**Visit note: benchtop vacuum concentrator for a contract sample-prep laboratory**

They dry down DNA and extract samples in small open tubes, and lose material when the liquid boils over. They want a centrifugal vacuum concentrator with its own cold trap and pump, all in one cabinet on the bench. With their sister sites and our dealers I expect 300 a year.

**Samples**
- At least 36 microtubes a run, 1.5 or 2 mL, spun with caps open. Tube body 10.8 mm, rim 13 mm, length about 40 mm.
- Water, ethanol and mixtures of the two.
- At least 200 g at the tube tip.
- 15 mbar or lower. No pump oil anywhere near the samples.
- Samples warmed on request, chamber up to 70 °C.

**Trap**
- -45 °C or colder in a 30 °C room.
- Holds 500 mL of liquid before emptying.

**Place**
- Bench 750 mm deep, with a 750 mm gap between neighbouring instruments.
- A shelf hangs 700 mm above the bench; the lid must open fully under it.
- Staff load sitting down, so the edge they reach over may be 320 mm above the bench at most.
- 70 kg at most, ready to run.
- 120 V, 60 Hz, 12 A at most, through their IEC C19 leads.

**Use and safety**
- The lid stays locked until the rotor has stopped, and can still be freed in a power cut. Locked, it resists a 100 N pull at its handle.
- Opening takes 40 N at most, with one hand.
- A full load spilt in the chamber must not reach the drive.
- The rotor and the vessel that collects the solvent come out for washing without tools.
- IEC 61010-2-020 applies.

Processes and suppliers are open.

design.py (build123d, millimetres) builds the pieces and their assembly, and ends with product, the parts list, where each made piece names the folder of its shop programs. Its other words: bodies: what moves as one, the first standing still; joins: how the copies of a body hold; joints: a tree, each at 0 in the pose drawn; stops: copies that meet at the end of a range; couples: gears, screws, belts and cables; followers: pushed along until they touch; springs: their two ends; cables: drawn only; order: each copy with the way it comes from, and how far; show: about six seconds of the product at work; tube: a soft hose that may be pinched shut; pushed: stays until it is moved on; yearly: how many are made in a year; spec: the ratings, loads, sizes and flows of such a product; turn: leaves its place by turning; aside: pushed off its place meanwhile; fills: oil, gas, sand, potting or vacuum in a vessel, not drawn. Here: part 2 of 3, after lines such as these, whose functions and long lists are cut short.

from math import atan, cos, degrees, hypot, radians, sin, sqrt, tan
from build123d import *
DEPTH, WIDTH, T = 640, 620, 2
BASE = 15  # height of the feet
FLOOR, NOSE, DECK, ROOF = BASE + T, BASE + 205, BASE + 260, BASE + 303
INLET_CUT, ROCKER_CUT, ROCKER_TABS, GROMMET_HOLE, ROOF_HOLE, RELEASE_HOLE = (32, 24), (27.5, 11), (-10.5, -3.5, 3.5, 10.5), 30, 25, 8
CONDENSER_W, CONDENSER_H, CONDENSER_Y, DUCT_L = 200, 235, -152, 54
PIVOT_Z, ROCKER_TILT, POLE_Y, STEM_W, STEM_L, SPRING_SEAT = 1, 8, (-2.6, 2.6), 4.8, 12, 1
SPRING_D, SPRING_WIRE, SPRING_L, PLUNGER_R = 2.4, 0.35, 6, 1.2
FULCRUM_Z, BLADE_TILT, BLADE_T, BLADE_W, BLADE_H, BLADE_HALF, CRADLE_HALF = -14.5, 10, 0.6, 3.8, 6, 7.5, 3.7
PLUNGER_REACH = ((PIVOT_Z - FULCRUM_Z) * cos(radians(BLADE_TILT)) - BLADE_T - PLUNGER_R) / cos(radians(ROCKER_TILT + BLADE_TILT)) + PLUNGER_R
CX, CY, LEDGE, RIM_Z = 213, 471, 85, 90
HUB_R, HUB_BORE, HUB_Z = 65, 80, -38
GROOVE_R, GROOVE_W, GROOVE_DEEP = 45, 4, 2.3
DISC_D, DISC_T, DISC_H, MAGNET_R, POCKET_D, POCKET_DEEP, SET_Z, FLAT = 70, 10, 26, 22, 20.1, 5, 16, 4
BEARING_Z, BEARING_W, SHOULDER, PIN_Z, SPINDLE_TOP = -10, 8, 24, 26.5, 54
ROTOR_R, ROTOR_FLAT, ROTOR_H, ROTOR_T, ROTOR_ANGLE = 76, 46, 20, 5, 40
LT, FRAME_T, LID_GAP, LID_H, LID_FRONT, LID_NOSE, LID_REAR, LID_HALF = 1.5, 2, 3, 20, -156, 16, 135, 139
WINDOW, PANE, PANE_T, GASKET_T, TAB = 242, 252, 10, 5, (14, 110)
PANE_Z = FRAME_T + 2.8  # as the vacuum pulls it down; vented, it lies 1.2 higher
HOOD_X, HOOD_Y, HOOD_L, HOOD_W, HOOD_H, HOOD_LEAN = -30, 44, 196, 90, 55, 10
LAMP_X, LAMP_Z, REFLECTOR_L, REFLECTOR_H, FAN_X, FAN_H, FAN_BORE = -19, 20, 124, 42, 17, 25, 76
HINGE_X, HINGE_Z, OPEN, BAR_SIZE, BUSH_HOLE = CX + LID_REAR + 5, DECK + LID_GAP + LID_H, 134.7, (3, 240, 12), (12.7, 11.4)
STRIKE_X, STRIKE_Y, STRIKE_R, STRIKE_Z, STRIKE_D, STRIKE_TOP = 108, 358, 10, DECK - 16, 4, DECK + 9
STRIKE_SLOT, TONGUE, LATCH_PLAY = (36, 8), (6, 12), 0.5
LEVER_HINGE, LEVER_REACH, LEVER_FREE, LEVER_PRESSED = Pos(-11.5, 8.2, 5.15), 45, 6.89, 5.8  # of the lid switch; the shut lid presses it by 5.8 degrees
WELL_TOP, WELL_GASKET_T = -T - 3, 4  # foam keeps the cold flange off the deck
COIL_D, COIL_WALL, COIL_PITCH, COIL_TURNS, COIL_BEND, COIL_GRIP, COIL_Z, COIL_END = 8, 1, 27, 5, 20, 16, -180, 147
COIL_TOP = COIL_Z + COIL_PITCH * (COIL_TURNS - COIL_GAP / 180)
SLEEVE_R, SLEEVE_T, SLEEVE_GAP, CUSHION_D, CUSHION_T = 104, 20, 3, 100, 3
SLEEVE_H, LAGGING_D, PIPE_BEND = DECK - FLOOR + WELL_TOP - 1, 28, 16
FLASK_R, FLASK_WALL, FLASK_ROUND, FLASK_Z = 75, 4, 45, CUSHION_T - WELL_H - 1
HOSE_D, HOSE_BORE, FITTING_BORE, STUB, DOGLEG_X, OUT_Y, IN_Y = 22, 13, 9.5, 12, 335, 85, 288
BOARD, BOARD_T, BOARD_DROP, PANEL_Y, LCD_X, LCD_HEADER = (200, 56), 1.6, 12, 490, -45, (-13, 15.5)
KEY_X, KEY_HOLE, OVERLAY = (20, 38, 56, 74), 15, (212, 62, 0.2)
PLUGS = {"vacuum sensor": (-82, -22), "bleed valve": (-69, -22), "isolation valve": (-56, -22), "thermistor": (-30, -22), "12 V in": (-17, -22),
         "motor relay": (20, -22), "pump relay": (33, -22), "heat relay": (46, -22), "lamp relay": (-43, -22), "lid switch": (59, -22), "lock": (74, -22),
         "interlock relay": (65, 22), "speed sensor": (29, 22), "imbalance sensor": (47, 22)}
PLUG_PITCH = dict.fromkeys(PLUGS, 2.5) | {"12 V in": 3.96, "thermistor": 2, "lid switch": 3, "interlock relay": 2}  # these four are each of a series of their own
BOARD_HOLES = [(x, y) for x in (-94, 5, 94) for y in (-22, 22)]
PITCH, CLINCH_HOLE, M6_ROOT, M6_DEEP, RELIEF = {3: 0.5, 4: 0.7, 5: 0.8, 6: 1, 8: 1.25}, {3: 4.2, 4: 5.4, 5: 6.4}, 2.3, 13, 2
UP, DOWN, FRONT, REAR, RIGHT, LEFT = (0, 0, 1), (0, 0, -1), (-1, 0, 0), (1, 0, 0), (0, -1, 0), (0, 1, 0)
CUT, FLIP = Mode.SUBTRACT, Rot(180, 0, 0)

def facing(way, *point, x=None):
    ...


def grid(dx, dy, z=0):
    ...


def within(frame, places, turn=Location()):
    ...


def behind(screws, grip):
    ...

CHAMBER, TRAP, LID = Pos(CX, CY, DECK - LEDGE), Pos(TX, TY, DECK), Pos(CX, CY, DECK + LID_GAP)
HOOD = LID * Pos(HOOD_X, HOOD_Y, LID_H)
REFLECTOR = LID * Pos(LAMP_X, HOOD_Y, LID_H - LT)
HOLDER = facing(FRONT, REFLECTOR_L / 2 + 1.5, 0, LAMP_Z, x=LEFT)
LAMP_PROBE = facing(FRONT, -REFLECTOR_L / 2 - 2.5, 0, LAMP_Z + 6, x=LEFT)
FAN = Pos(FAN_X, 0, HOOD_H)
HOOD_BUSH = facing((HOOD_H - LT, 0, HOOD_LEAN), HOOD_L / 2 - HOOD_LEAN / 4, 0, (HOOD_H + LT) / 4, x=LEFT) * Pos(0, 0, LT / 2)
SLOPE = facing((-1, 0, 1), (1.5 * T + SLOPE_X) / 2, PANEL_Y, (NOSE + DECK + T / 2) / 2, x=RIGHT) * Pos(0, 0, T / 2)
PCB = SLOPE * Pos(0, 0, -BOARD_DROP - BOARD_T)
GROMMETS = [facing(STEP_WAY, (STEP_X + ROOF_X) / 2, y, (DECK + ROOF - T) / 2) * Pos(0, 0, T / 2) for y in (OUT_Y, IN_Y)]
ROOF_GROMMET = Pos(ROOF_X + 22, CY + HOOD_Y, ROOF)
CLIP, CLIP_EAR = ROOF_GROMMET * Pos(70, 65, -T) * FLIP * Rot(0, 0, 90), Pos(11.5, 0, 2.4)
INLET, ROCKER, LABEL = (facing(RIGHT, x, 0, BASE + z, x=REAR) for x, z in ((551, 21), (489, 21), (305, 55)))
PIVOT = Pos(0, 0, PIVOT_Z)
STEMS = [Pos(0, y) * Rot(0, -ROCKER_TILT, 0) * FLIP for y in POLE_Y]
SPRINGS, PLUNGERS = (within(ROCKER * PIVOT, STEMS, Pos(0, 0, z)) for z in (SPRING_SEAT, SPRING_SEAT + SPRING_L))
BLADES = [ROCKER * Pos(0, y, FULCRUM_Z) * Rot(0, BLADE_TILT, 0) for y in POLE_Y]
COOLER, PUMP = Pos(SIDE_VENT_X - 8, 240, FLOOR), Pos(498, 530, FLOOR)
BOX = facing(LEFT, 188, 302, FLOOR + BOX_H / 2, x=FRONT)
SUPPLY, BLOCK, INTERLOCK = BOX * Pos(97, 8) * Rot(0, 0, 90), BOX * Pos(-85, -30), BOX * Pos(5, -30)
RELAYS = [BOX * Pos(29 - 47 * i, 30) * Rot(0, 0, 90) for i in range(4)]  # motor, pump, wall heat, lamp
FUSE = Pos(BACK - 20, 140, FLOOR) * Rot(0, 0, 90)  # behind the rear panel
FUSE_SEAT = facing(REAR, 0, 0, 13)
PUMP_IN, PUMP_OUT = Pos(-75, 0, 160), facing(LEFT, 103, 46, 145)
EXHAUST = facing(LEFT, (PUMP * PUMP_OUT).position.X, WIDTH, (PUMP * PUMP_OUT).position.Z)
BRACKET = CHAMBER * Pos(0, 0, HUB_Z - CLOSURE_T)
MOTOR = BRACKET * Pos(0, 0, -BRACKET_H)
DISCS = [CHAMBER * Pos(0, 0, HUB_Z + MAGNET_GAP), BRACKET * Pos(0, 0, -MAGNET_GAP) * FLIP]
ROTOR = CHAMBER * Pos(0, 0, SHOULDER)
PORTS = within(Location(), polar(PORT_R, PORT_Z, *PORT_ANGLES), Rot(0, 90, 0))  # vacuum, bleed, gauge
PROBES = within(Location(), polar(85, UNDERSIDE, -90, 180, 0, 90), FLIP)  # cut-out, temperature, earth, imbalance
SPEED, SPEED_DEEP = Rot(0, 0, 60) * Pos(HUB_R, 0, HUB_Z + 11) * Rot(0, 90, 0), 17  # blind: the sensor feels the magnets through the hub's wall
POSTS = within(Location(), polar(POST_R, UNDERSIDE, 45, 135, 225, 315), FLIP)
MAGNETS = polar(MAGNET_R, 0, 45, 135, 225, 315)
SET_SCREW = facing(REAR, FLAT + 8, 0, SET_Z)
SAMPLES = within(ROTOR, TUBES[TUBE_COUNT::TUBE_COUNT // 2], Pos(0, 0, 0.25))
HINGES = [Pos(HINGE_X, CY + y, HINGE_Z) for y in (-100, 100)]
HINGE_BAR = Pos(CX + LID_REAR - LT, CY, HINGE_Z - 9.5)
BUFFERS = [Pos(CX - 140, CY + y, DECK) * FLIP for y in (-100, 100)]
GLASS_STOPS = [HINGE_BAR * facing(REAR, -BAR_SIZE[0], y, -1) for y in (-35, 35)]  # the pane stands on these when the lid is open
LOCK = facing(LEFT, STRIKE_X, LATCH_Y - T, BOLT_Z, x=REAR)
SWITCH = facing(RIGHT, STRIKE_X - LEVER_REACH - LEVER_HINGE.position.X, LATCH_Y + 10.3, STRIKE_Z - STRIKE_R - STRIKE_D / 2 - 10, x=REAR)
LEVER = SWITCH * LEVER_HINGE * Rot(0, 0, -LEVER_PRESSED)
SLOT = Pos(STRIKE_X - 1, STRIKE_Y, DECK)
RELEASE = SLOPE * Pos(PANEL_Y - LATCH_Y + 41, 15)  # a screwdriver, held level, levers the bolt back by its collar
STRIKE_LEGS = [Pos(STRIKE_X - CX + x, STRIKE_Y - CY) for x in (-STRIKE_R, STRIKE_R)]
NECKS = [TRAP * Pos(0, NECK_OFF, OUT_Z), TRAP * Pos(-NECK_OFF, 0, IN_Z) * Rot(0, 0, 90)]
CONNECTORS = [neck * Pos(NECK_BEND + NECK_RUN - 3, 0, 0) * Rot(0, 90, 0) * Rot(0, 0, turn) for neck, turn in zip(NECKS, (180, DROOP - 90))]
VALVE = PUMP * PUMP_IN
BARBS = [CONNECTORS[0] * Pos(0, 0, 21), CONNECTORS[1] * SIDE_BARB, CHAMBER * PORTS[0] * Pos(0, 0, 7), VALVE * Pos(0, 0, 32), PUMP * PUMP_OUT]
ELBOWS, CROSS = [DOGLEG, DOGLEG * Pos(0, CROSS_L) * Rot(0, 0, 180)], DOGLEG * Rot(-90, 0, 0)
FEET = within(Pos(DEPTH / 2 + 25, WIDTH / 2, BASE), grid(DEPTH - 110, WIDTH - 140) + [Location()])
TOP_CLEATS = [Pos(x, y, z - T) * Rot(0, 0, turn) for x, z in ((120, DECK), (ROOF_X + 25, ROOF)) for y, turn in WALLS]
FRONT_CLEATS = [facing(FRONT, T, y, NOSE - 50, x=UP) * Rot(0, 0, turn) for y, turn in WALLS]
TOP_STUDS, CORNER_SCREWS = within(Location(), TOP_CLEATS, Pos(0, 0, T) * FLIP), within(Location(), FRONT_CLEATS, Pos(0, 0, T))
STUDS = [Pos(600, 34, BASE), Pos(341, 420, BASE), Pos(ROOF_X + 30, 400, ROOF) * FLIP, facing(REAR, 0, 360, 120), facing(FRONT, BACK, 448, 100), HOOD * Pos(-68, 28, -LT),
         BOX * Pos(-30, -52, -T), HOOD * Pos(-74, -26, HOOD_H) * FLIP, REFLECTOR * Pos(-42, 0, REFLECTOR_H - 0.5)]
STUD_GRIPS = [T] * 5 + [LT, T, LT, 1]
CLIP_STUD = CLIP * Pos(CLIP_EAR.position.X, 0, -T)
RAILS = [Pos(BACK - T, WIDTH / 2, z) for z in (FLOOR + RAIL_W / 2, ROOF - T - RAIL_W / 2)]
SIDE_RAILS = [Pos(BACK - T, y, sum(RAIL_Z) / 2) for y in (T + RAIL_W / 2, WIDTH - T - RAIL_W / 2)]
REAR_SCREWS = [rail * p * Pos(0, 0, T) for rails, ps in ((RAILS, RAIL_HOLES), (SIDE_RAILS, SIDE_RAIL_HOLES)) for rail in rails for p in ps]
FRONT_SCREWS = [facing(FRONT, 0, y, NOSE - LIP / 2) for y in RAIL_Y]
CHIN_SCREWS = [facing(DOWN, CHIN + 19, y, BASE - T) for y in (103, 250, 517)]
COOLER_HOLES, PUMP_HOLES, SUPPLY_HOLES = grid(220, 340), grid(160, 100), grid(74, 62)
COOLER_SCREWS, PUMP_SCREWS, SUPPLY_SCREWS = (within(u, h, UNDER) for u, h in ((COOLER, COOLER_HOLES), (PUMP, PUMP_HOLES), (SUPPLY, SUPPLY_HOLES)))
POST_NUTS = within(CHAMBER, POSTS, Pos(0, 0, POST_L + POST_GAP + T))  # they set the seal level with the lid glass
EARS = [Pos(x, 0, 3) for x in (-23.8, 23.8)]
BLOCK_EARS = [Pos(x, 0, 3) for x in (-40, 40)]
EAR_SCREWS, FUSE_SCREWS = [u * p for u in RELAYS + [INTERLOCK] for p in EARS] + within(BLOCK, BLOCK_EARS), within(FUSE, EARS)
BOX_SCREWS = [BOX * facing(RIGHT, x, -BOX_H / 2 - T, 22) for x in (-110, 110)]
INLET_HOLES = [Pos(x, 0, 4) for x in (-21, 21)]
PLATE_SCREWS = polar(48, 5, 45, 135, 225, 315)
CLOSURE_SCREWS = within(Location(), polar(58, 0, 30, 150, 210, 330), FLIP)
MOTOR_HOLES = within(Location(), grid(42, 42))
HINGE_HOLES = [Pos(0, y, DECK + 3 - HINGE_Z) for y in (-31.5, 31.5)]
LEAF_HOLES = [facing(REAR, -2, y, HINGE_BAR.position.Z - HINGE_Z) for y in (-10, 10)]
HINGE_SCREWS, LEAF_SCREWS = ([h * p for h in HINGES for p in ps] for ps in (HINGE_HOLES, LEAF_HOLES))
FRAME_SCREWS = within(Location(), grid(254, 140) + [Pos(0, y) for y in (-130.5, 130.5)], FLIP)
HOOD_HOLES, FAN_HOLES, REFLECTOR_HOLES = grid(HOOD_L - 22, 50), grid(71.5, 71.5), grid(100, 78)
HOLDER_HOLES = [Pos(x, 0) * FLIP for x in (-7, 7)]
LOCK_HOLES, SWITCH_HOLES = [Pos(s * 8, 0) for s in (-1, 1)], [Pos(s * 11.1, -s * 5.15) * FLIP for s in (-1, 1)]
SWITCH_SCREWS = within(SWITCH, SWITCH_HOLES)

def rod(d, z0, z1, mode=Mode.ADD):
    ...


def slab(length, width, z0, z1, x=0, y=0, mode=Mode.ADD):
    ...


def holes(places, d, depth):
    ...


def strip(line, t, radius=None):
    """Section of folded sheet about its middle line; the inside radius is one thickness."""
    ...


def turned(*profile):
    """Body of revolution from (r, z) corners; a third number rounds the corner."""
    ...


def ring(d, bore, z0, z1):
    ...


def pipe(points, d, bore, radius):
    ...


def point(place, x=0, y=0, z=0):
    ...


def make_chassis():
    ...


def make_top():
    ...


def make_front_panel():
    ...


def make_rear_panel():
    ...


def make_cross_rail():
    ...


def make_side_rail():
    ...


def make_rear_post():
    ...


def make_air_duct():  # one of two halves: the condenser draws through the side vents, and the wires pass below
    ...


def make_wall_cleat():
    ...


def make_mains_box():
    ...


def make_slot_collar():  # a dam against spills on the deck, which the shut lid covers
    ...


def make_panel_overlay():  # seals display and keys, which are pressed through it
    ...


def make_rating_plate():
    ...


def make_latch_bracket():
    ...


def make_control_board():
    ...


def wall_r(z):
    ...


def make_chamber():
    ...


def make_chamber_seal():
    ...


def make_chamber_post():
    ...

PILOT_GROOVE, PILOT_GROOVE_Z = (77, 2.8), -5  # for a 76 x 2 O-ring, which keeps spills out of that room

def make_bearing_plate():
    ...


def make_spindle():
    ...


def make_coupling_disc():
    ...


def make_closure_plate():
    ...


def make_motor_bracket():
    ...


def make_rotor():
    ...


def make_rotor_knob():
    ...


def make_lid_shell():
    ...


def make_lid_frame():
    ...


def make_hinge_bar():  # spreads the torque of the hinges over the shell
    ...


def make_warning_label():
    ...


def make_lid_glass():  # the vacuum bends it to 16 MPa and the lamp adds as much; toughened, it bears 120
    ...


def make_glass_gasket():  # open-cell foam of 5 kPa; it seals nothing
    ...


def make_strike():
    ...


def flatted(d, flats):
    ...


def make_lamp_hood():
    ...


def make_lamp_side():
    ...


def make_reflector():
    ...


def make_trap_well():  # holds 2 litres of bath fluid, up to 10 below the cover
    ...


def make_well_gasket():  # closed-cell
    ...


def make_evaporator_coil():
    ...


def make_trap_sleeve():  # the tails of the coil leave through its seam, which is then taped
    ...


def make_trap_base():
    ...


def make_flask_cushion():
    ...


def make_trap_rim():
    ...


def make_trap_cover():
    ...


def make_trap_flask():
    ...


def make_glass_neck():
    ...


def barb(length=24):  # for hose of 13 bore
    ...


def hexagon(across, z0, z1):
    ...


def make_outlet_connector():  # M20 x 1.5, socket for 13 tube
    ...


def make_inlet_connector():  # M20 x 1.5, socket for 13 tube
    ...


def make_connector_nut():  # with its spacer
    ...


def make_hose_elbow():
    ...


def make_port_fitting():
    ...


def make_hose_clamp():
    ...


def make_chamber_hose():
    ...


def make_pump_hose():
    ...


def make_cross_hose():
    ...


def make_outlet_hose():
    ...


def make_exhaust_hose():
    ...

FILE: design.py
def make_grommet(hole, d, flange):
    r, under = hole / 2, -T - flange
    return turned((r - 3, under), (r, under), (r + 1, -T), (r, -T), (r, 0), (d / 2, 0), (d / 2, flange, 0.8), (r - 3, flange))


def make_cable_bush():
    d, flats = BUSH_HOLE
    with BuildPart() as bush:
        add(turned((3.6, -9.9), (d / 2 - 0.9, -9.9), (d / 2 + 0.5, -2.5), (d / 2 - 0.1, -2.5), (d / 2 - 0.1, 0), (3.6, 0)))
        slab(2 * d, flats - 0.2, -10, 0, mode=Mode.INTERSECT)
        extrude(flatted(d + 3, flats + 2.4), amount=6.6)
        rod(7.2, 0, 6.6, CUT)
    return bush.part


def make_cable_clip():
    with BuildPart() as clip:
        slab(16.5, 10, 0, CLIP_EAR.position.Z, x=8.25)
        with Locations(facing(LEFT, 0, 0, 4.7)):
            rod(9.4, -5, 5)
            rod(7, -5, 5, CUT)
        holes([CLIP_EAR], 4.4, 3)
    return clip.part


def make_release_plug():
    return turned((0, 0), (3, 0), (3, -8), (3.5, -8), (4.3, -3.1), (3.95, -T), (3.95, 0), (5.5, 0), (5.5, 1.2), (0, 1.5))


# ---- Bought units

def tabs(*points):
    for x, y, z in points:
        slab(0.8, 4.8, z - 4, z + 4, x, y)


def make_condenser():
    with BuildPart() as unit:
        slab(244, 380, 0, 3)
        with Locations(*COOLER_HOLES):
            rod(14, 0, 12)
            rod(6, 0, 12, CUT)
        slab(CONDENSER_W, 60, 3, CONDENSER_H, y=CONDENSER_Y)
        with Locations((0, CONDENSER_Y)):
            with GridLocations(12, 0, 16, 1):
                slab(8, 60, 28, 226, mode=CUT)
        with Locations(facing(LEFT, 0, -122, 127)):
            add(ring(190, 186, 0, 50))  # fan shroud
            slab(188, 14, 47, 50)
            rod(76, 47, 95)
    return unit.part


def make_fan_blades(d, hub, height):
    with BuildPart() as fan:
        with PolarLocations(d / 4 + hub / 8, 5):
            Box(d / 2 - hub / 4 - 3, d / 5, 1.5, rotation=(35, 0, 0))
        Cylinder(hub / 2, height)
    return fan.part


def make_compressor():
    with BuildPart() as compressor:
        add(turned((0, 20), (78, 20, 30), (78, 190, 40), (0, 190)))
        slab(140, 120, 19, 23)
        with Locations(*grid(116, 96)):
            rod(20, 3, 19)
        slab(60, 30, 100, 150, y=85)  # terminal box
    return compressor.part


MOUTH = point(COOLER.inverse() * TRAP, COIL_END - 10)
PIPE_X, PIPE_LOW, PIPE_HIGH, DRIER_Y = 118, MOUTH.Z + COIL_Z, MOUTH.Z + COIL_TOP, (-134, -90)
SUCTION = [(-78, 95, 130), (-PIPE_X, 95, 130), (-PIPE_X, 95, PIPE_HIGH), (-PIPE_X, MOUTH.Y, PIPE_HIGH)]
LIQUID = [(-CONDENSER_W / 2, CONDENSER_Y, PIPE_LOW), (-PIPE_X, CONDENSER_Y, PIPE_LOW), (-PIPE_X, MOUTH.Y, PIPE_LOW)]


def make_cooler_pipes():  # suction line; liquid line with drier and capillary; hot gas line
    with BuildPart() as pipes:
        for line in (SUCTION, LIQUID):
            add(pipe([*line, (MOUTH.X, *line[-1][1:])], 10, 0, PIPE_BEND))
        add(pipe([(78, 95, 130), (PIPE_X, 95, 130), (PIPE_X, CONDENSER_Y, 130), (CONDENSER_W / 2, CONDENSER_Y, 130)], 6, 0, PIPE_BEND))
        with Locations(facing(LEFT, -PIPE_X, 0, PIPE_LOW)):
            rod(20, *DRIER_Y)
        holes([facing(FRONT, MOUTH.X, MOUTH.Y, z) for z in (PIPE_LOW, PIPE_HIGH)], COIL_D + 0.1, 14)
    return pipes.part


def make_lagging(*line):  # covers a cold pipe up to the trap's sleeve
    return pipe([*line, (point(COOLER.inverse() * TRAP, SLEEVE_R + SLEEVE_T).X, *line[-1][1:])], LAGGING_D, 10, PIPE_BEND)


def make_pump():
    with BuildPart() as pump:
        with Locations(*PUMP_HOLES):
            rod(24, 0, 12)
            rod(5, 0, 9, CUT)
        slab(200, 124, 12, 15)
        with Locations(facing(REAR, 0, 0, 68)):
            rod(100, -75, 75)
        with GridLocations(-2 * PUMP_IN.position.X, 0, 2, 1):
            slab(64, 104, 15, 125)
            rod(76, 125, PUMP_IN.position.Z)
        slab(50, 24, 55, 95, y=-56)  # terminal box
        with Locations(facing(REAR, 0, 0, PUMP_OUT.position.Z)):
            rod(14, -40, 40)  # link between the heads
        with Locations(PUMP_OUT):
            rod(18, -46, 0)
            add(barb())
            rod(FITTING_BORE, -15, 24, CUT)
        holes([PUMP_IN], 16, 14)
    return pump.part


def make_isolation_valve():
    with BuildPart() as valve:
        rod(16, -STUB, 0)
        slab(32, 32, 0, 32)
        add(Pos(0, 0, 32) * barb())
        with Locations(facing(LEFT, 0, 16, 17)):
            rod(30, 0, 36)
        rod(FITTING_BORE, -STUB, 56, CUT)
    return valve.part


def make_bleed_valve():
    with BuildPart() as valve:
        rod(10, -STUB, 0)
        add(hexagon(19, 0, 16))
        rod(26, 16, 46)
        rod(3, -STUB, 9, CUT)
    return valve.part


def make_vacuum_sensor():
    with BuildPart() as sensor:
        rod(10, -STUB, 0)
        add(hexagon(19, 0, 8))
        rod(20, 8, 40)
        rod(3, -STUB, 4, CUT)
    return sensor.part


def make_wall_heater():
    return turned((wall_r(0), 0), (wall_r(0) + 1.5, 0), (wall_r(32) + 1.5, 32), (wall_r(32), 32))


def make_heater_clamp():
    band = [(wall_r(z) + 1.3, z) for z in (14, 26)]
    with BuildPart() as clamp:
        add(turned(*band, *[(r + 0.8, z) for r, z in band[::-1]]))
        with Locations(facing(LEFT, -wall_r(20) - 6, 0, 20)):
            rod(9, -9, 9)
            add(hexagon(7, -15, -9))
    return clamp.part


def make_probe(d, pins=(-2.5, 2.5)):
    with BuildPart() as probe:
        rod(4, -6, 0)
        add(hexagon(d, 0, 11))
        tabs(*[(x, 0, 14) for x in pins])
    return probe.part


def make_speed_sensor():
    with BuildPart() as sensor:
        rod(8, 2 - SPEED_DEEP, 12)
        add(hexagon(11, 0, 5))
    return sensor.part


def make_motor():
    with BuildPart() as motor:
        add(turned((5.05, 0), (45, 0, 5), (45, -72, 8), (0, -72), (0, -20), (5.05, -20)))
        holes(MOTOR_HOLES, 4, 9)
    return motor.part


def make_motor_shaft():
    with BuildPart() as shaft:
        rod(9.97, -19.9, 27)
        slab(2, 10, 9, 27, x=FLAT + 1, mode=CUT)
    return shaft.part


def make_supply():
    with BuildPart() as supply:
        slab(82, 82, 0, 30, x=-8.5)
        slab(17, 82, 0, 17, x=41)
        with Locations((41, 0)):
            with GridLocations(0, 9.5, 1, 5):
                rod(6, 17, 20)
        holes([p * FLIP for p in SUPPLY_HOLES], 3, 4)
    return supply.part


def make_relay():
    with BuildPart() as relay:
        slab(60, 45, 0, 20)
        for ear in EARS:
            slab(13, 11, 3, 20, x=ear.position.X, mode=CUT)
        holes(EARS, 4.5, 3)
        with Locations(*grid(44, 28)):
            rod(7, 20, 23)
    return relay.part


def make_interlock_relay():
    with BuildPart() as relay:
        slab(58, 14, 0, 3)
        slab(34, 28, 0, 20)
        tabs(*[p.position for p in grid(20, 14, 24)])
        holes(EARS, 4.5, 3)
    return relay.part


def make_distribution_block():
    with BuildPart() as block:
        slab(92, 20, 0, 3)
        slab(68, 20, 3, 12)
        tabs(*[(8 * i - 28, y, 16) for i in range(8) for y in (-5, 5)])
        holes(BLOCK_EARS, 4.5, 3)
    return block.part


def make_fuse_holder():
    with BuildPart() as holder:
        slab(58, 14, 0, 3)
        slab(38, 6, 3, 9.5)
        with Locations(FUSE_SEAT):  # spring clips
            for z in (-16, 11):
                add(ring(7.3, 6.3, z, z + 5))
        slab(34, 8, FUSE_SEAT.position.Z + 1.5, 20, mode=CUT)
        tabs((-18, 0, 13), (18, 0, 13))
        holes(EARS, 4.5, 3)
    return holder.part


def make_mains_inlet():  # IEC 60320 C20
    with BuildPart() as inlet:
        with BuildSketch():
            RectangleRounded(55, 31, 4)
        extrude(amount=4)
        chamfer(inlet.edges().group_by(Axis.Z)[-1], 0.8)
        slab(INLET_CUT[0] - 0.4, INLET_CUT[1] - 0.4, -19, 0)
        with BuildSketch(Plane.XY.offset(4)):
            RectangleRounded(29, 21, 3)
        extrude(amount=-20, mode=CUT)
        for x, y, tip in ((-6.5, 4, -2), (6.5, 4, -2), (0, -4, 1)):
            slab(5, 2, -27, tip, x, y)
        with Locations(*INLET_HOLES):
            CounterSinkHole(1.7, 2.8, 4, 90)
    return inlet.part


def make_rocker_housing():
    length, width = ROCKER_CUT
    seat = point(Pos(0, 0, FULCRUM_Z) * Rot(0, BLADE_TILT, 0), BLADE_HALF, 0, BLADE_H - BLADE_T).Z
    side = [(0.8, -16), (6.5, -16), (6.5, seat), (9, seat), (9, 0)]  # from the knife edge to the fixed contact, or to the rest opposite
    with BuildPart() as housing:
        slab(31, 14, 0, 2.2)
        slab(length - 0.3, width - 0.3, -17, 0)
        with BuildSketch(Plane.XZ):  # snap wedges
            Polygon((length / 2 - 0.2, -T), (length / 2 + 0.5, -T - 0.1), (length / 2 - 0.2, -11), align=None)
            mirror(about=Plane.YZ)
        extrude(amount=3, both=True)
        slab(20.4, 9.4, -2.35, 3, mode=CUT)  # the rocker's ends stop on this floor
        with BuildSketch(*[Plane.XZ.offset(y) for y in POLE_Y]):  # a chamber for each pole
            Polygon(*[(-x, z) for x, z in side[::-1]], (0, FULCRUM_Z), *side, align=None)
        extrude(amount=BLADE_W / 2 + 0.2, both=True, mode=CUT)
        holes([facing(LEFT, 0, 5.2, PIVOT_Z)], 1.3, 10.4)
        tabs(*[(x, 0, -21) for x in ROCKER_TABS])
    return housing.part


def make_rocker():
    with BuildPart() as rocker:
        with BuildSketch(Plane.XZ):
            Circle(10)
            Polygon((0, 1.6), (10, 4.5), (10, -0.6), (-10, -3.4), (-10, 1.6), align=None, mode=Mode.INTERSECT)
        extrude(amount=4.5, both=True)
        Cylinder(0.6, 10.2, rotation=(90, 0, 0))
        with Locations(*STEMS):
            slab(STEM_W, 3.6, 0, STEM_L)
            rod(2 * PLUNGER_R + 0.1, SPRING_SEAT, STEM_L, CUT)
    return rocker.part


def make_rocker_plunger():
    length = PLUNGER_REACH - SPRING_SEAT - SPRING_L
    with BuildPart() as plunger:
        rod(2 * PLUNGER_R, 0, length - PLUNGER_R)
        with Locations((0, 0, length - PLUNGER_R)):
            Sphere(PLUNGER_R)
    return plunger.part


def make_contact_blade():  # the rocker's stem reaches into its cradle, and forces a stuck contact open
    half = [(CRADLE_HALF, BLADE_T / 2), (CRADLE_HALF, BLADE_H - BLADE_T / 2), (BLADE_HALF, BLADE_H - BLADE_T / 2)]
    with BuildPart() as blade:
        with BuildSketch(Plane.XZ):
            add(strip([(-x, z) for x, z in half[::-1]] + half, BLADE_T))
        extrude(amount=BLADE_W / 2, both=True)
    return blade.part


def make_key_body():
    with BuildPart() as body:
        slab(12, 12, 0, 3.5)
        rod(6.9, 1, 3.5, CUT)
    return body.part


def make_key():
    return turned((0, 1.3), (3.4, 1.3), (3.4, 7), (5, 7), (5, BOARD_DROP, 1), (0, BOARD_DROP))


def make_display():
    with BuildPart() as display:
        with Locations(LCD_HEADER):
            slab(40.6, 2.5, 0, 2.5)
        slab(80, 36, 2.5, 4.1)
        slab(71.3, 24.3, 4.1, 11.7)
        slab(64.5, 16, 11.2, 11.7, mode=CUT)
    return display.part


def make_lock_solenoid():
    with BuildPart() as solenoid:
        slab(23, 23, -36, 0)
        rod(6.1, -36, 0, CUT)
        slab(TONGUE[0] + 0.2, TONGUE[1] + 0.2, -20, 0, mode=CUT)
        holes(LOCK_HOLES, 3, 6)
    return solenoid.part


def make_lock_bolt():  # the strike presses it back over a ramp of 30 degrees
    half, tip = TONGUE[1] / 2, 11
    with BuildPart() as bolt:
        with BuildSketch(Plane.YZ):
            Polygon((-half, -tip), (half, -tip), (half, tip), (half - 0.5, tip), (-half, tip - (2 * half - 0.5) * tan(radians(30))), align=None)
        extrude(amount=TONGUE[0] / 2, both=True)
        rod(6, -42, -tip)
        rod(12, -45, -42)
    return bolt.part


def make_lid_switch():  # V3 size
    with BuildPart() as body:
        slab(27.8, 15.9, 0, 10.3)
        with Locations(LEVER_HINGE):
            for z in (-5.15, 2.75):
                slab(3, 2, z, z + 2.4)
            rod(1.6, -4.15, 4.15, CUT)
        holes(SWITCH_HOLES, 3.1, 10.3)
        holes([facing(LEFT, 6.3, 7.95, 5.15)], 4, 6)
        slab(0.5, 8, 2.7, 7.5, -9, -11.9)
        for y in (-1.5, 4.5):
            slab(8, 0.5, 2.7, 7.5, 17.9, y)
    return body.part


def make_switch_lever():
    with BuildPart() as lever:
        with Locations(LEVER_HINGE * Rot(0, 0, LEVER_FREE)):
            rod(1.4, -4.05, 4.05)
            slab(50, 0.5, -2.2, 2.2, 25, 0.65)
        with Locations(facing(LEFT, 6.3, 10.85, 5.15)):
            rod(3, -4, 0)  # plunger
    return lever.part


def make_hinge_foot():
    deck = DECK - HINGE_Z
    with BuildPart() as foot:
        slab(9, 72, deck, deck + 3)
        for y in (-22, 22):
            slab(9, 7.6, deck, 0, y=y)
            with Locations((0, y)):
                Cylinder(4.5, 7.6, rotation=(90, 0, 0))
        Cylinder(2.5, 44, rotation=(90, 0, 0))
        holes(HINGE_HOLES, 4.5, 3)
    return foot.part


def make_hinge_leaf():
    with BuildPart() as leaf:
        slab(3, 36, -17, 0, x=-3.5)
        Cylinder(4.5, 36, rotation=(90, 0, 0))
        Cylinder(2.51, 36, rotation=(90, 0, 0), mode=CUT)
        holes(LEAF_HOLES, 3.4, 3)
    return leaf.part


def make_lamp_holder():
    with BuildPart() as holder:
        rod(22, 0, 28)
        rod(6.6, -4, 0)
        rod(11, 13, 28, CUT)  # E11
        holes(HOLDER_HOLES, 3, 7)
    return holder.part


def make_lamp():
    return turned((0, 13), (5.5, 13), (5.5, 28.5), (7.5, 28.5), (7.5, 40), (6.5, 40), (6.5, 92, 5), (0, 92))


def make_lamp_fan():
    with BuildPart() as fan:
        with BuildSketch():
            RectangleRounded(80, 80, 4)
            Circle(FAN_BORE / 2, mode=CUT)
        extrude(amount=FAN_H)
        slab(78, 4, 0, 2)
        slab(4, 78, 0, 2)
        add(Pos(0, 0, FAN_H / 2) * make_fan_blades(FAN_BORE - 2, 45, FAN_H - 3))
        holes([p * FLIP for p in FAN_HOLES], 4.3, FAN_H)
    return fan.part


def make_fan_guard():
    with BuildPart() as guard:
        with BuildSketch():
            for r in (38, 30, 22, 14, 6):
                Circle(r)
                Circle(r - 1.6, mode=CUT)
            for turn in (45, -45):
                Rectangle(96, 1.6, rotation=turn)
            with Locations(*FAN_HOLES):
                Circle(4)
                Circle(2.25, mode=CUT)
        extrude(amount=1.5)
    return guard.part


def make_sample_tube():  # 1.5 ml, its cap open
    with BuildPart() as tube:
        add(turned((0, -38.4), (1.8, -38.4), (5.4, -20.4), (5.4, 0), (6.5, 0), (6.5, 1.2), (4.5, 1.2), (4.5, -20.4), (1.1, -37.4), (0, -37.4)))
        slab(0.6, 4, 0.6, 6, x=6.2)
        with Locations(facing(FRONT, 6.9, 0, 11)):
            rod(12, 0, 1.2)
            add(ring(9, 7.4, 1.2, 4.5))
    return tube.part

# ---- Standard parts

def make_screw(d, length):  # ISO 7045
    r, k = {3: (2.8, 2.4), 4: (4, 3.1), 5: (4.75, 3.7), 6: (6, 4.6)}[d]
    with BuildPart() as screw:
        add(turned((0, -length), (d / 2, -length), (d / 2, 0), (r, 0), (r, 0.6 * k), (0.7 * r, k), (0, k)))
        slab(r, d / 5, k / 2, k, mode=CUT)
        slab(d / 5, r, k / 2, k, mode=CUT)
    return screw.part


def make_inlet_screw():  # ISO 7046 M3 x 8
    with BuildPart() as screw:
        add(turned((0, -8), (1.5, -8), (1.5, -1.25), (2.75, 0), (0, 0)))
        slab(3.2, 0.6, -1, 0, mode=CUT)
        slab(0.6, 3.2, -1, 0, mode=CUT)
    return screw.part


def make_hood_screw():  # ISO 7380 M3 x 6: its low head clears the glass
    with BuildPart() as screw:
        add(turned((0, -6), (1.5, -6), (1.5, 0), (2.85, 0), (2.6, 0.7), (1.2, 1.65), (0, 1.65)))
        add(hexagon(2, 0.6, 2), mode=CUT)
    return screw.part


def make_pin(d, z0, z1):
    with BuildPart() as pin:
        rod(d, z0, z1)
    return pin.part


def make_nut(d, across, height, *collar):
    with BuildPart() as nut:
        add(hexagon(across, 0, height))
        if collar:
            rod(*collar)
        rod(d, 0, 2 * height, CUT)
    return nut.part


def make_clinch_nut(d):
    shank, (body, h) = CLINCH_HOLE[d] / 2, {3: (3.15, 1.5), 4: (3.95, 2), 5: (4.35, 2)}[d]
    return turned((d / 2, -0.9), (shank, -0.9), (shank, 0), (body, 0), (body, h), (d / 2, h))


def make_o_ring(bore, cord):
    with BuildPart() as seal:
        Torus((bore + cord) / 2, cord / 2)
    return seal.part


def make_circlip():
    with BuildPart() as clip:
        add(ring(27.2, 22, 0, 1.2))
        slab(5.3, 10, 0, 1.2, y=-12, mode=CUT)
    return clip.part


def make_bumper(height):
    return turned((0, 0), (5, 0), (4.2, -height), (0, -height))


def make_foot():
    return turned((2.65, 0), (15, 0), (12.5, -BASE), (5.5, -BASE), (5.5, -4.2), (2.65, -4.2))


if __name__ == "__main__":
    cross_rail, side_rail, post, disc, lamp_side = make_cross_rail(), make_side_rail(), make_chamber_post(), make_coupling_disc(), make_lamp_side()
    gasket, neck, elbow, nut, clamp = make_glass_gasket(), make_glass_neck(), make_hose_elbow(), make_connector_nut(), make_hose_clamp()
    m3x4, m3x6, m3x8, m3x14, m4x6, m4x8, m4x12, m4x30, m5x10, m5x16, m6x12 = (
        make_screw(*size) for size in ((3, 4), (3, 6), (3, 8), (3, 14), (4, 6), (4, 8), (4, 12), (4, 30), (5, 10), (5, 16), (6, 12)))
    clinch3, clinch4, clinch5, hood_screw = make_clinch_nut(3), make_clinch_nut(4), make_clinch_nut(5), make_hood_screw()
    thin_nut, flange_nut, post_nut, lock_nut = make_nut(4, 7, 2), make_nut(4, 7, 4.6, 10, 0, 0.8), make_nut(6, 10, 5.2), make_nut(6, 10, 5.2, 9, 5.2, 7)
    foot, relay, grommet, key_body, key = make_foot(), make_relay(), make_grommet(GROMMET_HOLE, 37, 2.2), make_key_body(), make_key()
    short_stud, lamp_stud, small_nut, cut_out = make_pin(3, 0, 6), make_pin(4, 0, 10), make_nut(3, 5.5, 2.4), make_probe(16)
    duct, cleat, buffer, glass_stop = make_air_duct(), make_wall_cleat(), make_bumper(LID_GAP), make_bumper(4)
    hinge_foot, hinge_leaf, tube, inlet_screw, o_ring = make_hinge_foot(), make_hinge_leaf(), make_sample_tube(), make_inlet_screw(), make_o_ring(12, 3)
    magnet, set_screw, stud = make_pin(20, 0, 5), make_pin(5, -8, 0), make_pin(4, 0, 16)
    inner, outer = ring(15.1, 10, 0, BEARING_W), ring(26, 15.3, 0, BEARING_W)
    short_standoff, long_standoff = ring(4.2, 3, 0, BOARD_DROP), ring(4.2, 3, 0, LID_H - FRAME_T)
    spring, plunger, blade = ring(SPRING_D, SPRING_D - 2 * SPRING_WIRE, 0, SPRING_L), make_rocker_plunger(), make_contact_blade()
    bearings = [CHAMBER * Pos(0, 0, BEARING_Z + i * BEARING_W) for i in (0, 1)]
    keys = [PCB * Pos(x, 0, BOARD_T) for x in KEY_X]
    # The screws of pump, cooler and drive, the set screws and the posts go in with thread-locking compound
    assembly = Compound(children=[
        Location() * make_chassis(),  # Chassis-1
        Location() * make_top(),  # Top-1
        Location() * make_front_panel(),  # Front panel-1
        Location() * make_rear_panel(),  # Rear panel-1
        *[p * cross_rail for p in RAILS],  # Cross rail
        *[p * side_rail for p in SIDE_RAILS],  # Side rail
        RAILS[0] * make_rear_post(),  # Rear post-1
        *[Pos(COOLER.position.X, T + DUCT_L / 2, FLOOR) * Rot(0, 0, turn) * duct for turn in (0, 180)],  # Air duct
        *[p * cleat for p in TOP_CLEATS + FRONT_CLEATS],  # Wall cleat
        *[p * stud for p in TOP_STUDS],  # Top stud
        *[p * flange_nut for p in behind(TOP_CLEATS, T)],  # Cleat nut
        *[p * clinch4 for p in behind(FRONT_CLEATS, T)],  # Corner nut
        LABEL * make_rating_plate(),  # Rating plate-1
        *[p * m4x8 for p in REAR_SCREWS],  # Rear screw
        *[p * m4x8 for p in FRONT_SCREWS + CORNER_SCREWS],  # Front screw
        *[p * m4x8 for p in CHIN_SCREWS],  # Chin screw
        *[p * clinch4 for p in behind(CHIN_SCREWS, 2 * T) + behind(FUSE_SCREWS, 3 + T)],  # Floor nut
        *[p * clinch4 for p in behind(FRONT_SCREWS, 2 * T) + behind(HINGE_SCREWS, 3 + T)],  # Top nut
        *[p * foot for p in FEET],  # Foot
        *[p * Pos(0, 0, T) * clinch5 for p in FEET],  # Foot nut
        *[p * Pos(0, 0, -4.2) * FLIP * m5x10 for p in FEET],  # Foot screw
        *[p * stud for p in STUDS[:7]],  # Earth stud
        *[p * lamp_stud for p in STUDS[7:]],  # Lamp stud
        *[p * Pos(0, 0, t) * flange_nut for p, t in zip(STUDS, STUD_GRIPS)],  # Earth nut
        CLIP * make_cable_clip(),  # Cable clip-1
        CLIP_STUD * stud,  # Clip stud-1
        CLIP * CLIP_EAR * flange_nut,  # Clip nut-1
        INLET * make_mains_inlet(),  # Mains inlet-1
        *[p * inlet_screw for p in within(INLET, INLET_HOLES)],  # Inlet screw
        *[p * clinch3 for p in behind(within(INLET, INLET_HOLES), 4 + T)],  # Mains nut
        ROCKER * make_rocker_housing(),  # Mains switch-1
        ROCKER * PIVOT * make_rocker(),  # Mains switch rocker-1
        *[p * spring for p in SPRINGS],  # Mains switch spring
        *[p * plunger for p in PLUNGERS],  # Mains switch plunger
        *[p * blade for p in BLADES],  # Mains switch blade
        FUSE * make_fuse_holder(),  # Fuse holder-1
        FUSE * FUSE_SEAT * make_pin(6.3, -16, 16),  # Fuse-1
        *[p * m4x8 for p in FUSE_SCREWS + BOX_SCREWS],  # Floor screw
        BOX * make_mains_box(),  # Mains box-1
        *[p * clinch4 for p in behind(EAR_SCREWS, 3 + T) + behind(BOX_SCREWS, 2 * T)],  # Box nut
        BLOCK * make_distribution_block(),  # Distribution block-1
        *[p * relay for p in RELAYS],  # Relay
        INTERLOCK * make_interlock_relay(),  # Interlock relay-1
        *[p * m4x8 for p in EAR_SCREWS],  # Box screw
        SUPPLY * make_supply(),  # Power supply-1
        *[p * m3x4 for p in SUPPLY_SCREWS],  # Supply screw
        COOLER * make_condenser(),  # Condenser-1
        COOLER * facing(LEFT, 0, -90, 127) * make_fan_blades(176, 48, 30),  # Condenser fan-1
        COOLER * Pos(0, 95) * make_compressor(),  # Compressor-1
        COOLER * make_cooler_pipes(),  # Refrigerant pipes-1
        COOLER * make_lagging(*SUCTION),  # Suction lagging-1
        COOLER * make_lagging((-PIPE_X, DRIER_Y[1], PIPE_LOW), LIQUID[-1]),  # Inlet lagging-1
        *[p * m6x12 for p in COOLER_SCREWS],  # Cooler screw
        PUMP * make_pump(),  # Vacuum pump-1
        *[p * m5x10 for p in PUMP_SCREWS],  # Pump screw
        VALVE * make_isolation_valve(),  # Isolation valve-1
        CHAMBER * make_chamber(),  # Chamber-1
        CHAMBER * Pos(0, 0, LEDGE) * make_chamber_seal(),  # Chamber seal-1
        *[CHAMBER * p * post for p in POSTS],  # Chamber post
        *[p * post_nut for p in behind(POST_NUTS, T)],  # Post nut
        *[p * lock_nut for p in POST_NUTS],  # Post lock nut
        CHAMBER * make_wall_heater(),  # Wall heater-1
        CHAMBER * make_heater_clamp(),  # Heater clamp-1
        CHAMBER * PROBES[0] * cut_out,  # Thermal cut-out-1
        CHAMBER * PROBES[1] * make_probe(8),  # Temperature sensor-1
        CHAMBER * PROBES[2] * m4x6,  # Earth screw-1
        CHAMBER * PROBES[3] * make_probe(13, (-4, 0, 4)),  # Imbalance sensor-1
        CHAMBER * SPEED * make_speed_sensor(),  # Speed sensor-1
        CHAMBER * PORTS[0] * make_port_fitting(),  # Port fitting-1
        CHAMBER * PORTS[1] * make_bleed_valve(),  # Bleed valve-1
        CHAMBER * PORTS[2] * make_vacuum_sensor(),  # Vacuum sensor-1
        CHAMBER * make_bearing_plate(),  # Bearing plate-1
        CHAMBER * Pos(0, 0, PILOT_GROOVE_Z + PILOT_GROOVE[1] / 2) * make_o_ring(76, 2),  # Plate O-ring-1
        *[CHAMBER * p * m4x12 for p in PLATE_SCREWS],  # Plate screw
        *[p * outer for p in bearings],  # Bearing outer ring
        *[p * inner for p in bearings],  # Bearing inner ring
        bearings[1] * Pos(0, 0, BEARING_W) * make_circlip(),  # Circlip-1
        CHAMBER * make_spindle(),  # Spindle-1
        CHAMBER * facing(REAR, -12, 0, PIN_Z) * make_pin(3, 0, 24),  # Drive pin-1
        *[p * disc for p in DISCS],  # Coupling disc
        *[d * p * magnet for d in DISCS for p in MAGNETS],  # Magnet
        *[p * SET_SCREW * set_screw for p in DISCS],  # Set screw
        CHAMBER * Pos(0, 0, HUB_Z + GROOVE_DEEP / 2) * make_o_ring(86, 3),  # Closure O-ring-1
        BRACKET * make_closure_plate(),  # Closure plate-1
        BRACKET * make_motor_bracket(),  # Motor bracket-1
        *[p * m5x16 for p in within(BRACKET, CLOSURE_SCREWS, Pos(0, 0, T))],  # Closure screw
        MOTOR * make_motor(),  # Motor-1
        MOTOR * make_motor_shaft(),  # Motor shaft-1
        *[p * m4x8 for p in within(MOTOR, MOTOR_HOLES, Pos(0, 0, T))],  # Motor screw
        ROTOR * make_rotor(),  # Rotor-1
        ROTOR * Pos(0, 0, ROTOR_H) * make_rotor_knob(),  # Rotor knob-1
        *[p * tube for p in SAMPLES],  # Sample tube
        Location() * make_latch_bracket(),  # Latch bracket-1
        LOCK * make_lock_solenoid(),  # Lock solenoid-1
        LOCK * make_lock_bolt(),  # Lock bolt-1
        *[p * m3x6 for p in within(LOCK, LOCK_HOLES, Pos(0, 0, T))],  # Lock screw
        SWITCH * make_lid_switch(),  # Lid switch-1
        LEVER * LEVER_HINGE.inverse() * make_switch_lever(),  # Lid switch lever-1
        *[p * m3x14 for p in SWITCH_SCREWS],  # Switch screw
        *[p * clinch3 for p in behind(SWITCH_SCREWS, 10.3 + T)],  # Switch nut
        SLOT * make_slot_collar(),  # Slot collar-1
        SLOPE * make_panel_overlay(),  # Panel overlay-1
        RELEASE * make_release_plug(),  # Release plug-1
        *[p * buffer for p in BUFFERS],  # Lid buffer
        PCB * make_control_board(),  # Control board-1
        PCB * Pos(LCD_X, 0, BOARD_T) * make_display(),  # Display-1
        *[p * key_body for p in keys],  # Key switch
        *[p * key for p in keys],  # Key
        *[SLOPE * Pos(p) * FLIP * short_standoff for p in BOARD_HOLES],  # Board standoff
        *[PCB * Pos(p) * FLIP * m3x6 for p in BOARD_HOLES],  # Board screw
        LID * make_lid_shell(),  # Lid shell-1
        LID * Pos(-75, -68, LID_H) * make_warning_label(),  # Warning label-1
        LID * make_lid_frame(),  # Lid frame-1
        LID * Pos(0, 0, PANE_Z) * make_lid_glass(),  # Lid glass-1
        *[LID * Pos(0, 0, z) * gasket for z in ((FRAME_T + PANE_Z - GASKET_T) / 2, LID_H - LT - GASKET_T)],  # Glass gasket
        *[p * glass_stop for p in GLASS_STOPS],  # Glass stop
        *[p * long_standoff for p in within(LID, FRAME_SCREWS, Pos(0, 0, -LID_H))],  # Lid standoff
        *[LID * p * m3x8 for p in FRAME_SCREWS],  # Frame screw
        Pos(STRIKE_X, STRIKE_Y, STRIKE_Z) * make_strike(),  # Strike-1
        *[LID * p * Pos(0, 0, z) * thin_nut for z in (-2, FRAME_T) for p in STRIKE_LEGS],  # Strike nut
        *[p * hinge_foot for p in HINGES],  # Hinge foot
        *[p * hinge_leaf for p in HINGES],  # Hinge leaf
        *[p * m4x8 for p in HINGE_SCREWS],  # Hinge screw
        *[p * m3x8 for p in LEAF_SCREWS],  # Leaf screw
        HINGE_BAR * make_hinge_bar(),  # Hinge bar-1
        HOOD * make_lamp_hood(),  # Lamp hood-1
        *[HOOD * Pos(0, s * (HOOD_W - LT - 1) / 2) * lamp_side for s in (-1, 1)],  # Lamp side
        *[p * clinch3 for p in within(HOOD, HOOD_HOLES, Pos(0, 0, LT))],  # Hood nut
        *[p * hood_screw for p in behind(within(HOOD, HOOD_HOLES), LT)],  # Hood screw
        HOOD * HOOD_BUSH * make_cable_bush(),  # Cable bush-1
        REFLECTOR * make_reflector(),  # Reflector-1
        *[p * short_stud for p in within(REFLECTOR, REFLECTOR_HOLES, Pos(0, 0, -1))],  # Reflector stud
        *[p * small_nut for p in within(REFLECTOR, REFLECTOR_HOLES, Pos(0, 0, LT))],  # Reflector nut
        REFLECTOR * LAMP_PROBE * cut_out,  # Lamp cut-out-1
        REFLECTOR * LAMP_PROBE * Pos(0, 0, -1) * FLIP * flange_nut,  # Cut-out nut-1
        REFLECTOR * HOLDER * make_lamp_holder(),  # Lamp holder-1
        *[p * m3x6 for p in within(REFLECTOR * HOLDER, HOLDER_HOLES, Pos(0, 0, 1))],  # Holder screw
        REFLECTOR * HOLDER * make_lamp(),  # Halogen lamp-1
        HOOD * FAN * make_lamp_fan(),  # Lamp fan-1
        HOOD * FAN * Pos(0, 0, FAN_H) * make_fan_guard(),  # Fan guard-1
        *[p * m4x30 for p in within(HOOD * FAN, FAN_HOLES, Pos(0, 0, FAN_H + 1.5))],  # Fan screw
        *[p * clinch4 for p in behind(within(HOOD * FAN, FAN_HOLES), LT)],  # Fan nut
        TRAP * make_trap_base(),  # Trap base-1
        TRAP * make_trap_well(),  # Trap well-1
        TRAP * Pos(0, 0, WELL_TOP) * make_well_gasket(),  # Well gasket-1
        TRAP * make_evaporator_coil(),  # Evaporator coil-1
        TRAP * make_trap_sleeve(),  # Trap sleeve-1
        TRAP * make_trap_rim(),  # Trap rim-1
        TRAP * Pos(0, 0, FLASK_Z - CUSHION_T) * make_flask_cushion(),  # Flask cushion-1
        TRAP * Pos(0, 0, FLASK_Z) * make_trap_flask(),  # Trap flask-1
        *[p * neck for p in NECKS],  # Glass neck
        TRAP * make_trap_cover(),  # Trap cover-1
        CONNECTORS[0] * make_outlet_connector(),  # Outlet connector-1
        CONNECTORS[1] * make_inlet_connector(),  # Inlet connector-1
        *[p * nut for p in CONNECTORS],  # Connector nut
        *[p * Pos(0, 0, -1.2) * o_ring for p in CONNECTORS],  # Connector O-ring
        *[p * elbow for p in ELBOWS],  # Hose elbow
        Location() * make_chamber_hose(),  # Chamber hose-1
        Location() * make_pump_hose(),  # Pump hose-1
        CROSS * make_cross_hose(),  # Cross hose-1
        BARBS[0] * make_outlet_hose(),  # Outlet hose-1
        BARBS[4] * make_exhaust_hose(),  # Exhaust hose-1
        *[p * clamp for p in BARBS],  # Hose clamp
        *[p * grommet for p in GROMMETS + [EXHAUST]],  # Hose grommet
        ROOF_GROMMET * make_grommet(ROOF_HOLE, 31, 2),  # Roof grommet-1
    ])



def lead(colour, *points, d=2):
    return {"d": d, "finish": f"{colour} plastic", "through": [p if isinstance(p, list) else ["frame", list(p)] for p in points]}


def leads(colours, starts, route, ends, d=2):
    """Wires side by side; each start and end is a terminal with the points that lead to it."""
    return [lead(c, *a, *[p if isinstance(p, list) else Vector(p) + (0, 0, d * k) for p in route], *b[::-1], d=d)
            for k, (c, a, b) in enumerate(zip(colours, starts, ends))]


def terminal(place, x, y, z, out=(0, 0, 18)):
    return [point(place, x, y, z), point(place * Pos(out), x, y, z)]


def both(place, x, y, z, out=(0, 0, 18)):
    return [terminal(place, s * x, y, z, out) for s in (-1, 1)]


def plug(name, pins=2):
    x, y = PLUGS[name]
    return [terminal(PCB, x + PLUG_PITCH[name] * (k - (pins - 1) / 2), y, 0, (0, 0, -20)) for k in range(pins)]


def on_lid(*points):
    return [["lid", list(p)] for p in points]


MAINS, LOW, EARTH = ("black", "white"), ("red", "black", "yellow"), "green and yellow"
LIVE, NEUTRAL = ([terminal(BLOCK, 8 * i - 28, y, 20) for i in range(8)] for y in (-5, 5))
LINE, LOAD = ([terminal(r, -22, y, 23) for r in RELAYS] for y in (-14, 14))
CONTACT, COIL = ([terminal(INTERLOCK, x, y, 28) for y in (-7, 7)] for x in (-10, 10))
SUPPLY_ENDS = [terminal(SUPPLY, 41, 9.5 * i - 19, 20, (0, 0, 24)) for i in range(5)]  # L, N, earth, -V, +V
POLES = [terminal(ROCKER, x, 0, -25, (0, 6, -12)) for x in ROCKER_TABS]
BONDS = [terminal(p, 0, 0, 7, (4, 0, 18)) for p in STUDS[:7]]
LID_BONDS = [on_lid(*t) for t in (BONDS[5], terminal(STUDS[7], 0, 0, 7, (0, -12, 2)), terminal(STUDS[8], 0, 0, 6, (-12, 0, 0)))]
LAMP_CUT_OUT = [on_lid(*t) for t in both(REFLECTOR * LAMP_PROBE, 2.5, 0, 18, (0, 0, 6))]
CUT_OUT = both(CHAMBER * PROBES[0], 2.5, 0, 18)
HEATER = both(CHAMBER, 6, -wall_r(6) - 1.2, 6, (0, -12, -4))
LAMP = [on_lid(*t) for t in both(REFLECTOR * HOLDER * Rot(0, 0, 90), 1.2, 0, -4, (0, 0, -6))]
FAN_ENDS = [on_lid(*terminal(HOOD * FAN, 30, y, 0, (0, 0, -6)), point(HOOD, 84, y, 47)) for y in (1, -1)]
BOLT_COIL, BOLT_CONTACT = ([terminal(LOCK, -11.5, y, z, (-12, 0, 0)) for y in (-3, 3)] for z in (-20, -30))
# The four-core lamp cable slides through the open grommet: as the lid opens, 90 of it run back into the loop that hangs below
LAMP_CABLE = [*[point(CLIP, 0, y, 4.7) for y in (-20, 14)],
              *[point(ROOF_GROMMET, *p) for p in ((18, 64, -35), (-4, 42, -80), (-4, 6, -55), (0, 0, -14), (0, 0, 2), (-14, 0, 9))],
              *on_lid(*[point(HOOD * HOOD_BUSH, z=z) for z in (22, -12)])]
PAST_LAMP = on_lid(*[point(HOOD, x, y, 24) for x, y in ((81, 28), (70, 34), (45, 34), (-30, 34), (-56, 34), (-66, 30))])
ALONG_SIDE, TO_REAR = [(400, 38, 40), (344, 40, 44), (342, 290, 58), (340, 356, 58)], [(338, 360, 70), (344, 448, 70)]
TO_ROOF = [(346, 560, 70), (366, 598, 90), (420, 604, 110), (500, 604, 150), (505, 596, 295)]
ALONG_LEFT, TO_BOX, TO_HUB = [(55, 584, 190), (150, 606, 150), (290, 606, 205)], [(55, 400, 150), (110, 372, 140)], [(70, 560, 150), (120, 580, 135)]
WIRES = [
    lead("black", *terminal(INLET, 6.5, 4, -27, (0, 4, -10)), (612, 48, 48), *terminal(FUSE, -18, 0, 17)[::-1], d=3),
    lead("black", *terminal(FUSE, 18, 0, 17), (616, 48, 54), (560, 48, 50), *POLES[1][::-1], d=3),
    lead("white", *terminal(INLET, -6.5, 4, -27, (0, 0, -10)), *POLES[3][::-1], d=3),
    *leads(MAINS, POLES[::2], ALONG_SIDE, [LIVE[0], NEUTRAL[0]], 3),
    lead(EARTH, *terminal(INLET, 0, -4, -27, (4, 4, -5)), *BONDS[0][::-1], d=3),
    *[lead(EARTH, *BONDS[1], *route, *end[::-1]) for route, end in (
        ([(300, 360, 36)], BONDS[6]), ([(380, 420, 250)], BONDS[2]), ([(300, 372, 30), (60, 372, 40)], BONDS[3]),
        ([(360, 448, 50), (590, 448, 60)], BONDS[4]), ([(330, 460, 120)], terminal(CHAMBER * PROBES[2], 0, 0, 3)),
        ([(344, 448, 60)], terminal(COOLER, 22, 195, 125, (0, 12, 0))), ([(344, 448, 60)], terminal(PUMP, -20, -68, 75, (0, -10, 0))),
        ([(CX + 30, 400, 80)], terminal(MOTOR, 0, -45, -30, (0, -18, 0))), ([*TO_ROOF, *LAMP_CABLE, *PAST_LAMP], LID_BONDS[0]))],
    lead(EARTH, *BONDS[6], (150, 350, 60), *SUPPLY_ENDS[2][::-1]),
    lead(EARTH, *LID_BONDS[0], *on_lid(point(HOOD, -78, 14, 42)), *LID_BONDS[1][::-1]),

    lead(EARTH, *LID_BONDS[1], *LID_BONDS[2][::-1]),
    *leads(MAINS, [LIVE[1], NEUTRAL[1]], TO_REAR, both(COOLER, 10, 195, 125, (0, 12, 0))),
    *leads(MAINS, [LIVE[7], NEUTRAL[7]], [(170, 356, 90)], SUPPLY_ENDS[:2]),
    lead("black", *LIVE[5], *LINE[1][::-1]),
    # Motor, wall heat and lamp are fed through the interlock relay, whose coil returns through lid switch and bolt contact
    lead("black", *LIVE[6], *CONTACT[0][::-1]),
    *[lead("black", *CONTACT[1], *LINE[i][::-1]) for i in (0, 2, 3)],
    *leads(MAINS, [LOAD[0], NEUTRAL[5]], [(CX, 370, 76)], both(MOTOR, 6, -44.6, -40, (0, -18, 0))),
    *leads(MAINS, [LOAD[1], NEUTRAL[4]], TO_REAR + [(460, 448, 85)], both(PUMP, 10, -68, 75, (0, -10, 0))),
    lead("black", *LOAD[2], (230, 370, 110), *CUT_OUT[0][::-1]),
    lead("black", *CUT_OUT[1], (CX - 6, 356, 166), *HEATER[0][::-1]),
    lead("white", *NEUTRAL[3], (CX + 20, 358, 120), (CX + 8, 356, 166), *HEATER[1][::-1]),
    lead("black", *LOAD[3], *TO_REAR, *TO_ROOF, *LAMP_CABLE, *PAST_LAMP, *LAMP_CUT_OUT[0][::-1]),
    lead("black", *LAMP_CUT_OUT[1], *PAST_LAMP[::-1], *LAMP[0][::-1]),
    lead("white", *NEUTRAL[2], *TO_REAR, *TO_ROOF, *LAMP_CABLE, *LAMP[1][::-1]),
    lead("white", *LAMP_CABLE, d=7),
    lead("red", *LIVE[2], *TO_REAR, *TO_ROOF, *LAMP_CABLE, *FAN_ENDS[0][::-1]),  # the fan runs as long as the machine is on
    lead("white", *LAMP[1], *FAN_ENDS[1][::-1]),
    *leads(LOW, plug("vacuum sensor", 3), ALONG_LEFT, [terminal(CHAMBER * PORTS[2], 0, y, 40, (0, 0, 12)) for y in (-4, 0, 4)], 1.4),
    *leads(LOW, plug("bleed valve"), ALONG_LEFT + [(365, 590, 225)], both(CHAMBER * PORTS[1], 4, 0, 46, (0, 0, 12)), 1.4),
    *leads(LOW, plug("isolation valve"), ALONG_LEFT + [(395, 604, 200)], both(VALVE, 4, 52, 17, (0, 15, 0)), 1.4),
    *leads(LOW, plug("thermistor"), [(70, 490, 140)], both(CHAMBER * PROBES[1], 2.5, 0, 18), 1.4),
    *leads(LOW, plug("imbalance sensor", 3), TO_HUB, [terminal(CHAMBER * PROBES[3], x, 0, 18) for x in (-4, 0, 4)], 1.4),
    *leads(LOW, plug("speed sensor", 3), TO_HUB + [(250, 585, 140)], [terminal(CHAMBER * SPEED, 0, y, 12) for y in (-2, 0, 2)], 1.4),
    *leads(LOW, plug("12 V in"), TO_BOX, [SUPPLY_ENDS[4], SUPPLY_ENDS[3]], 1.4),
    *[w for name, r in zip(("motor", "pump", "heat", "lamp"), RELAYS)
      for w in leads(LOW, plug(f"{name} relay"), TO_BOX, [terminal(r, 22, y, 23, (0, 0, 32)) for y in (14, -14)], 1.4)],  # terminals 3 (+) and 4 (-)
    *leads(LOW, plug("interlock relay"), TO_BOX, COIL, 1.4),
    lead("red", *plug("lid switch")[0], (66, 385, 195), *terminal(SWITCH, -9, -15.9, 5.15, (0, -12, 0))[::-1], d=1.4),
    lead("red", *terminal(SWITCH, 21.9, -1.5, 5.15, (10, -3, 0)), (100, 356, 212), (78, 326, 222), *BOLT_CONTACT[0][::-1], d=1.4),
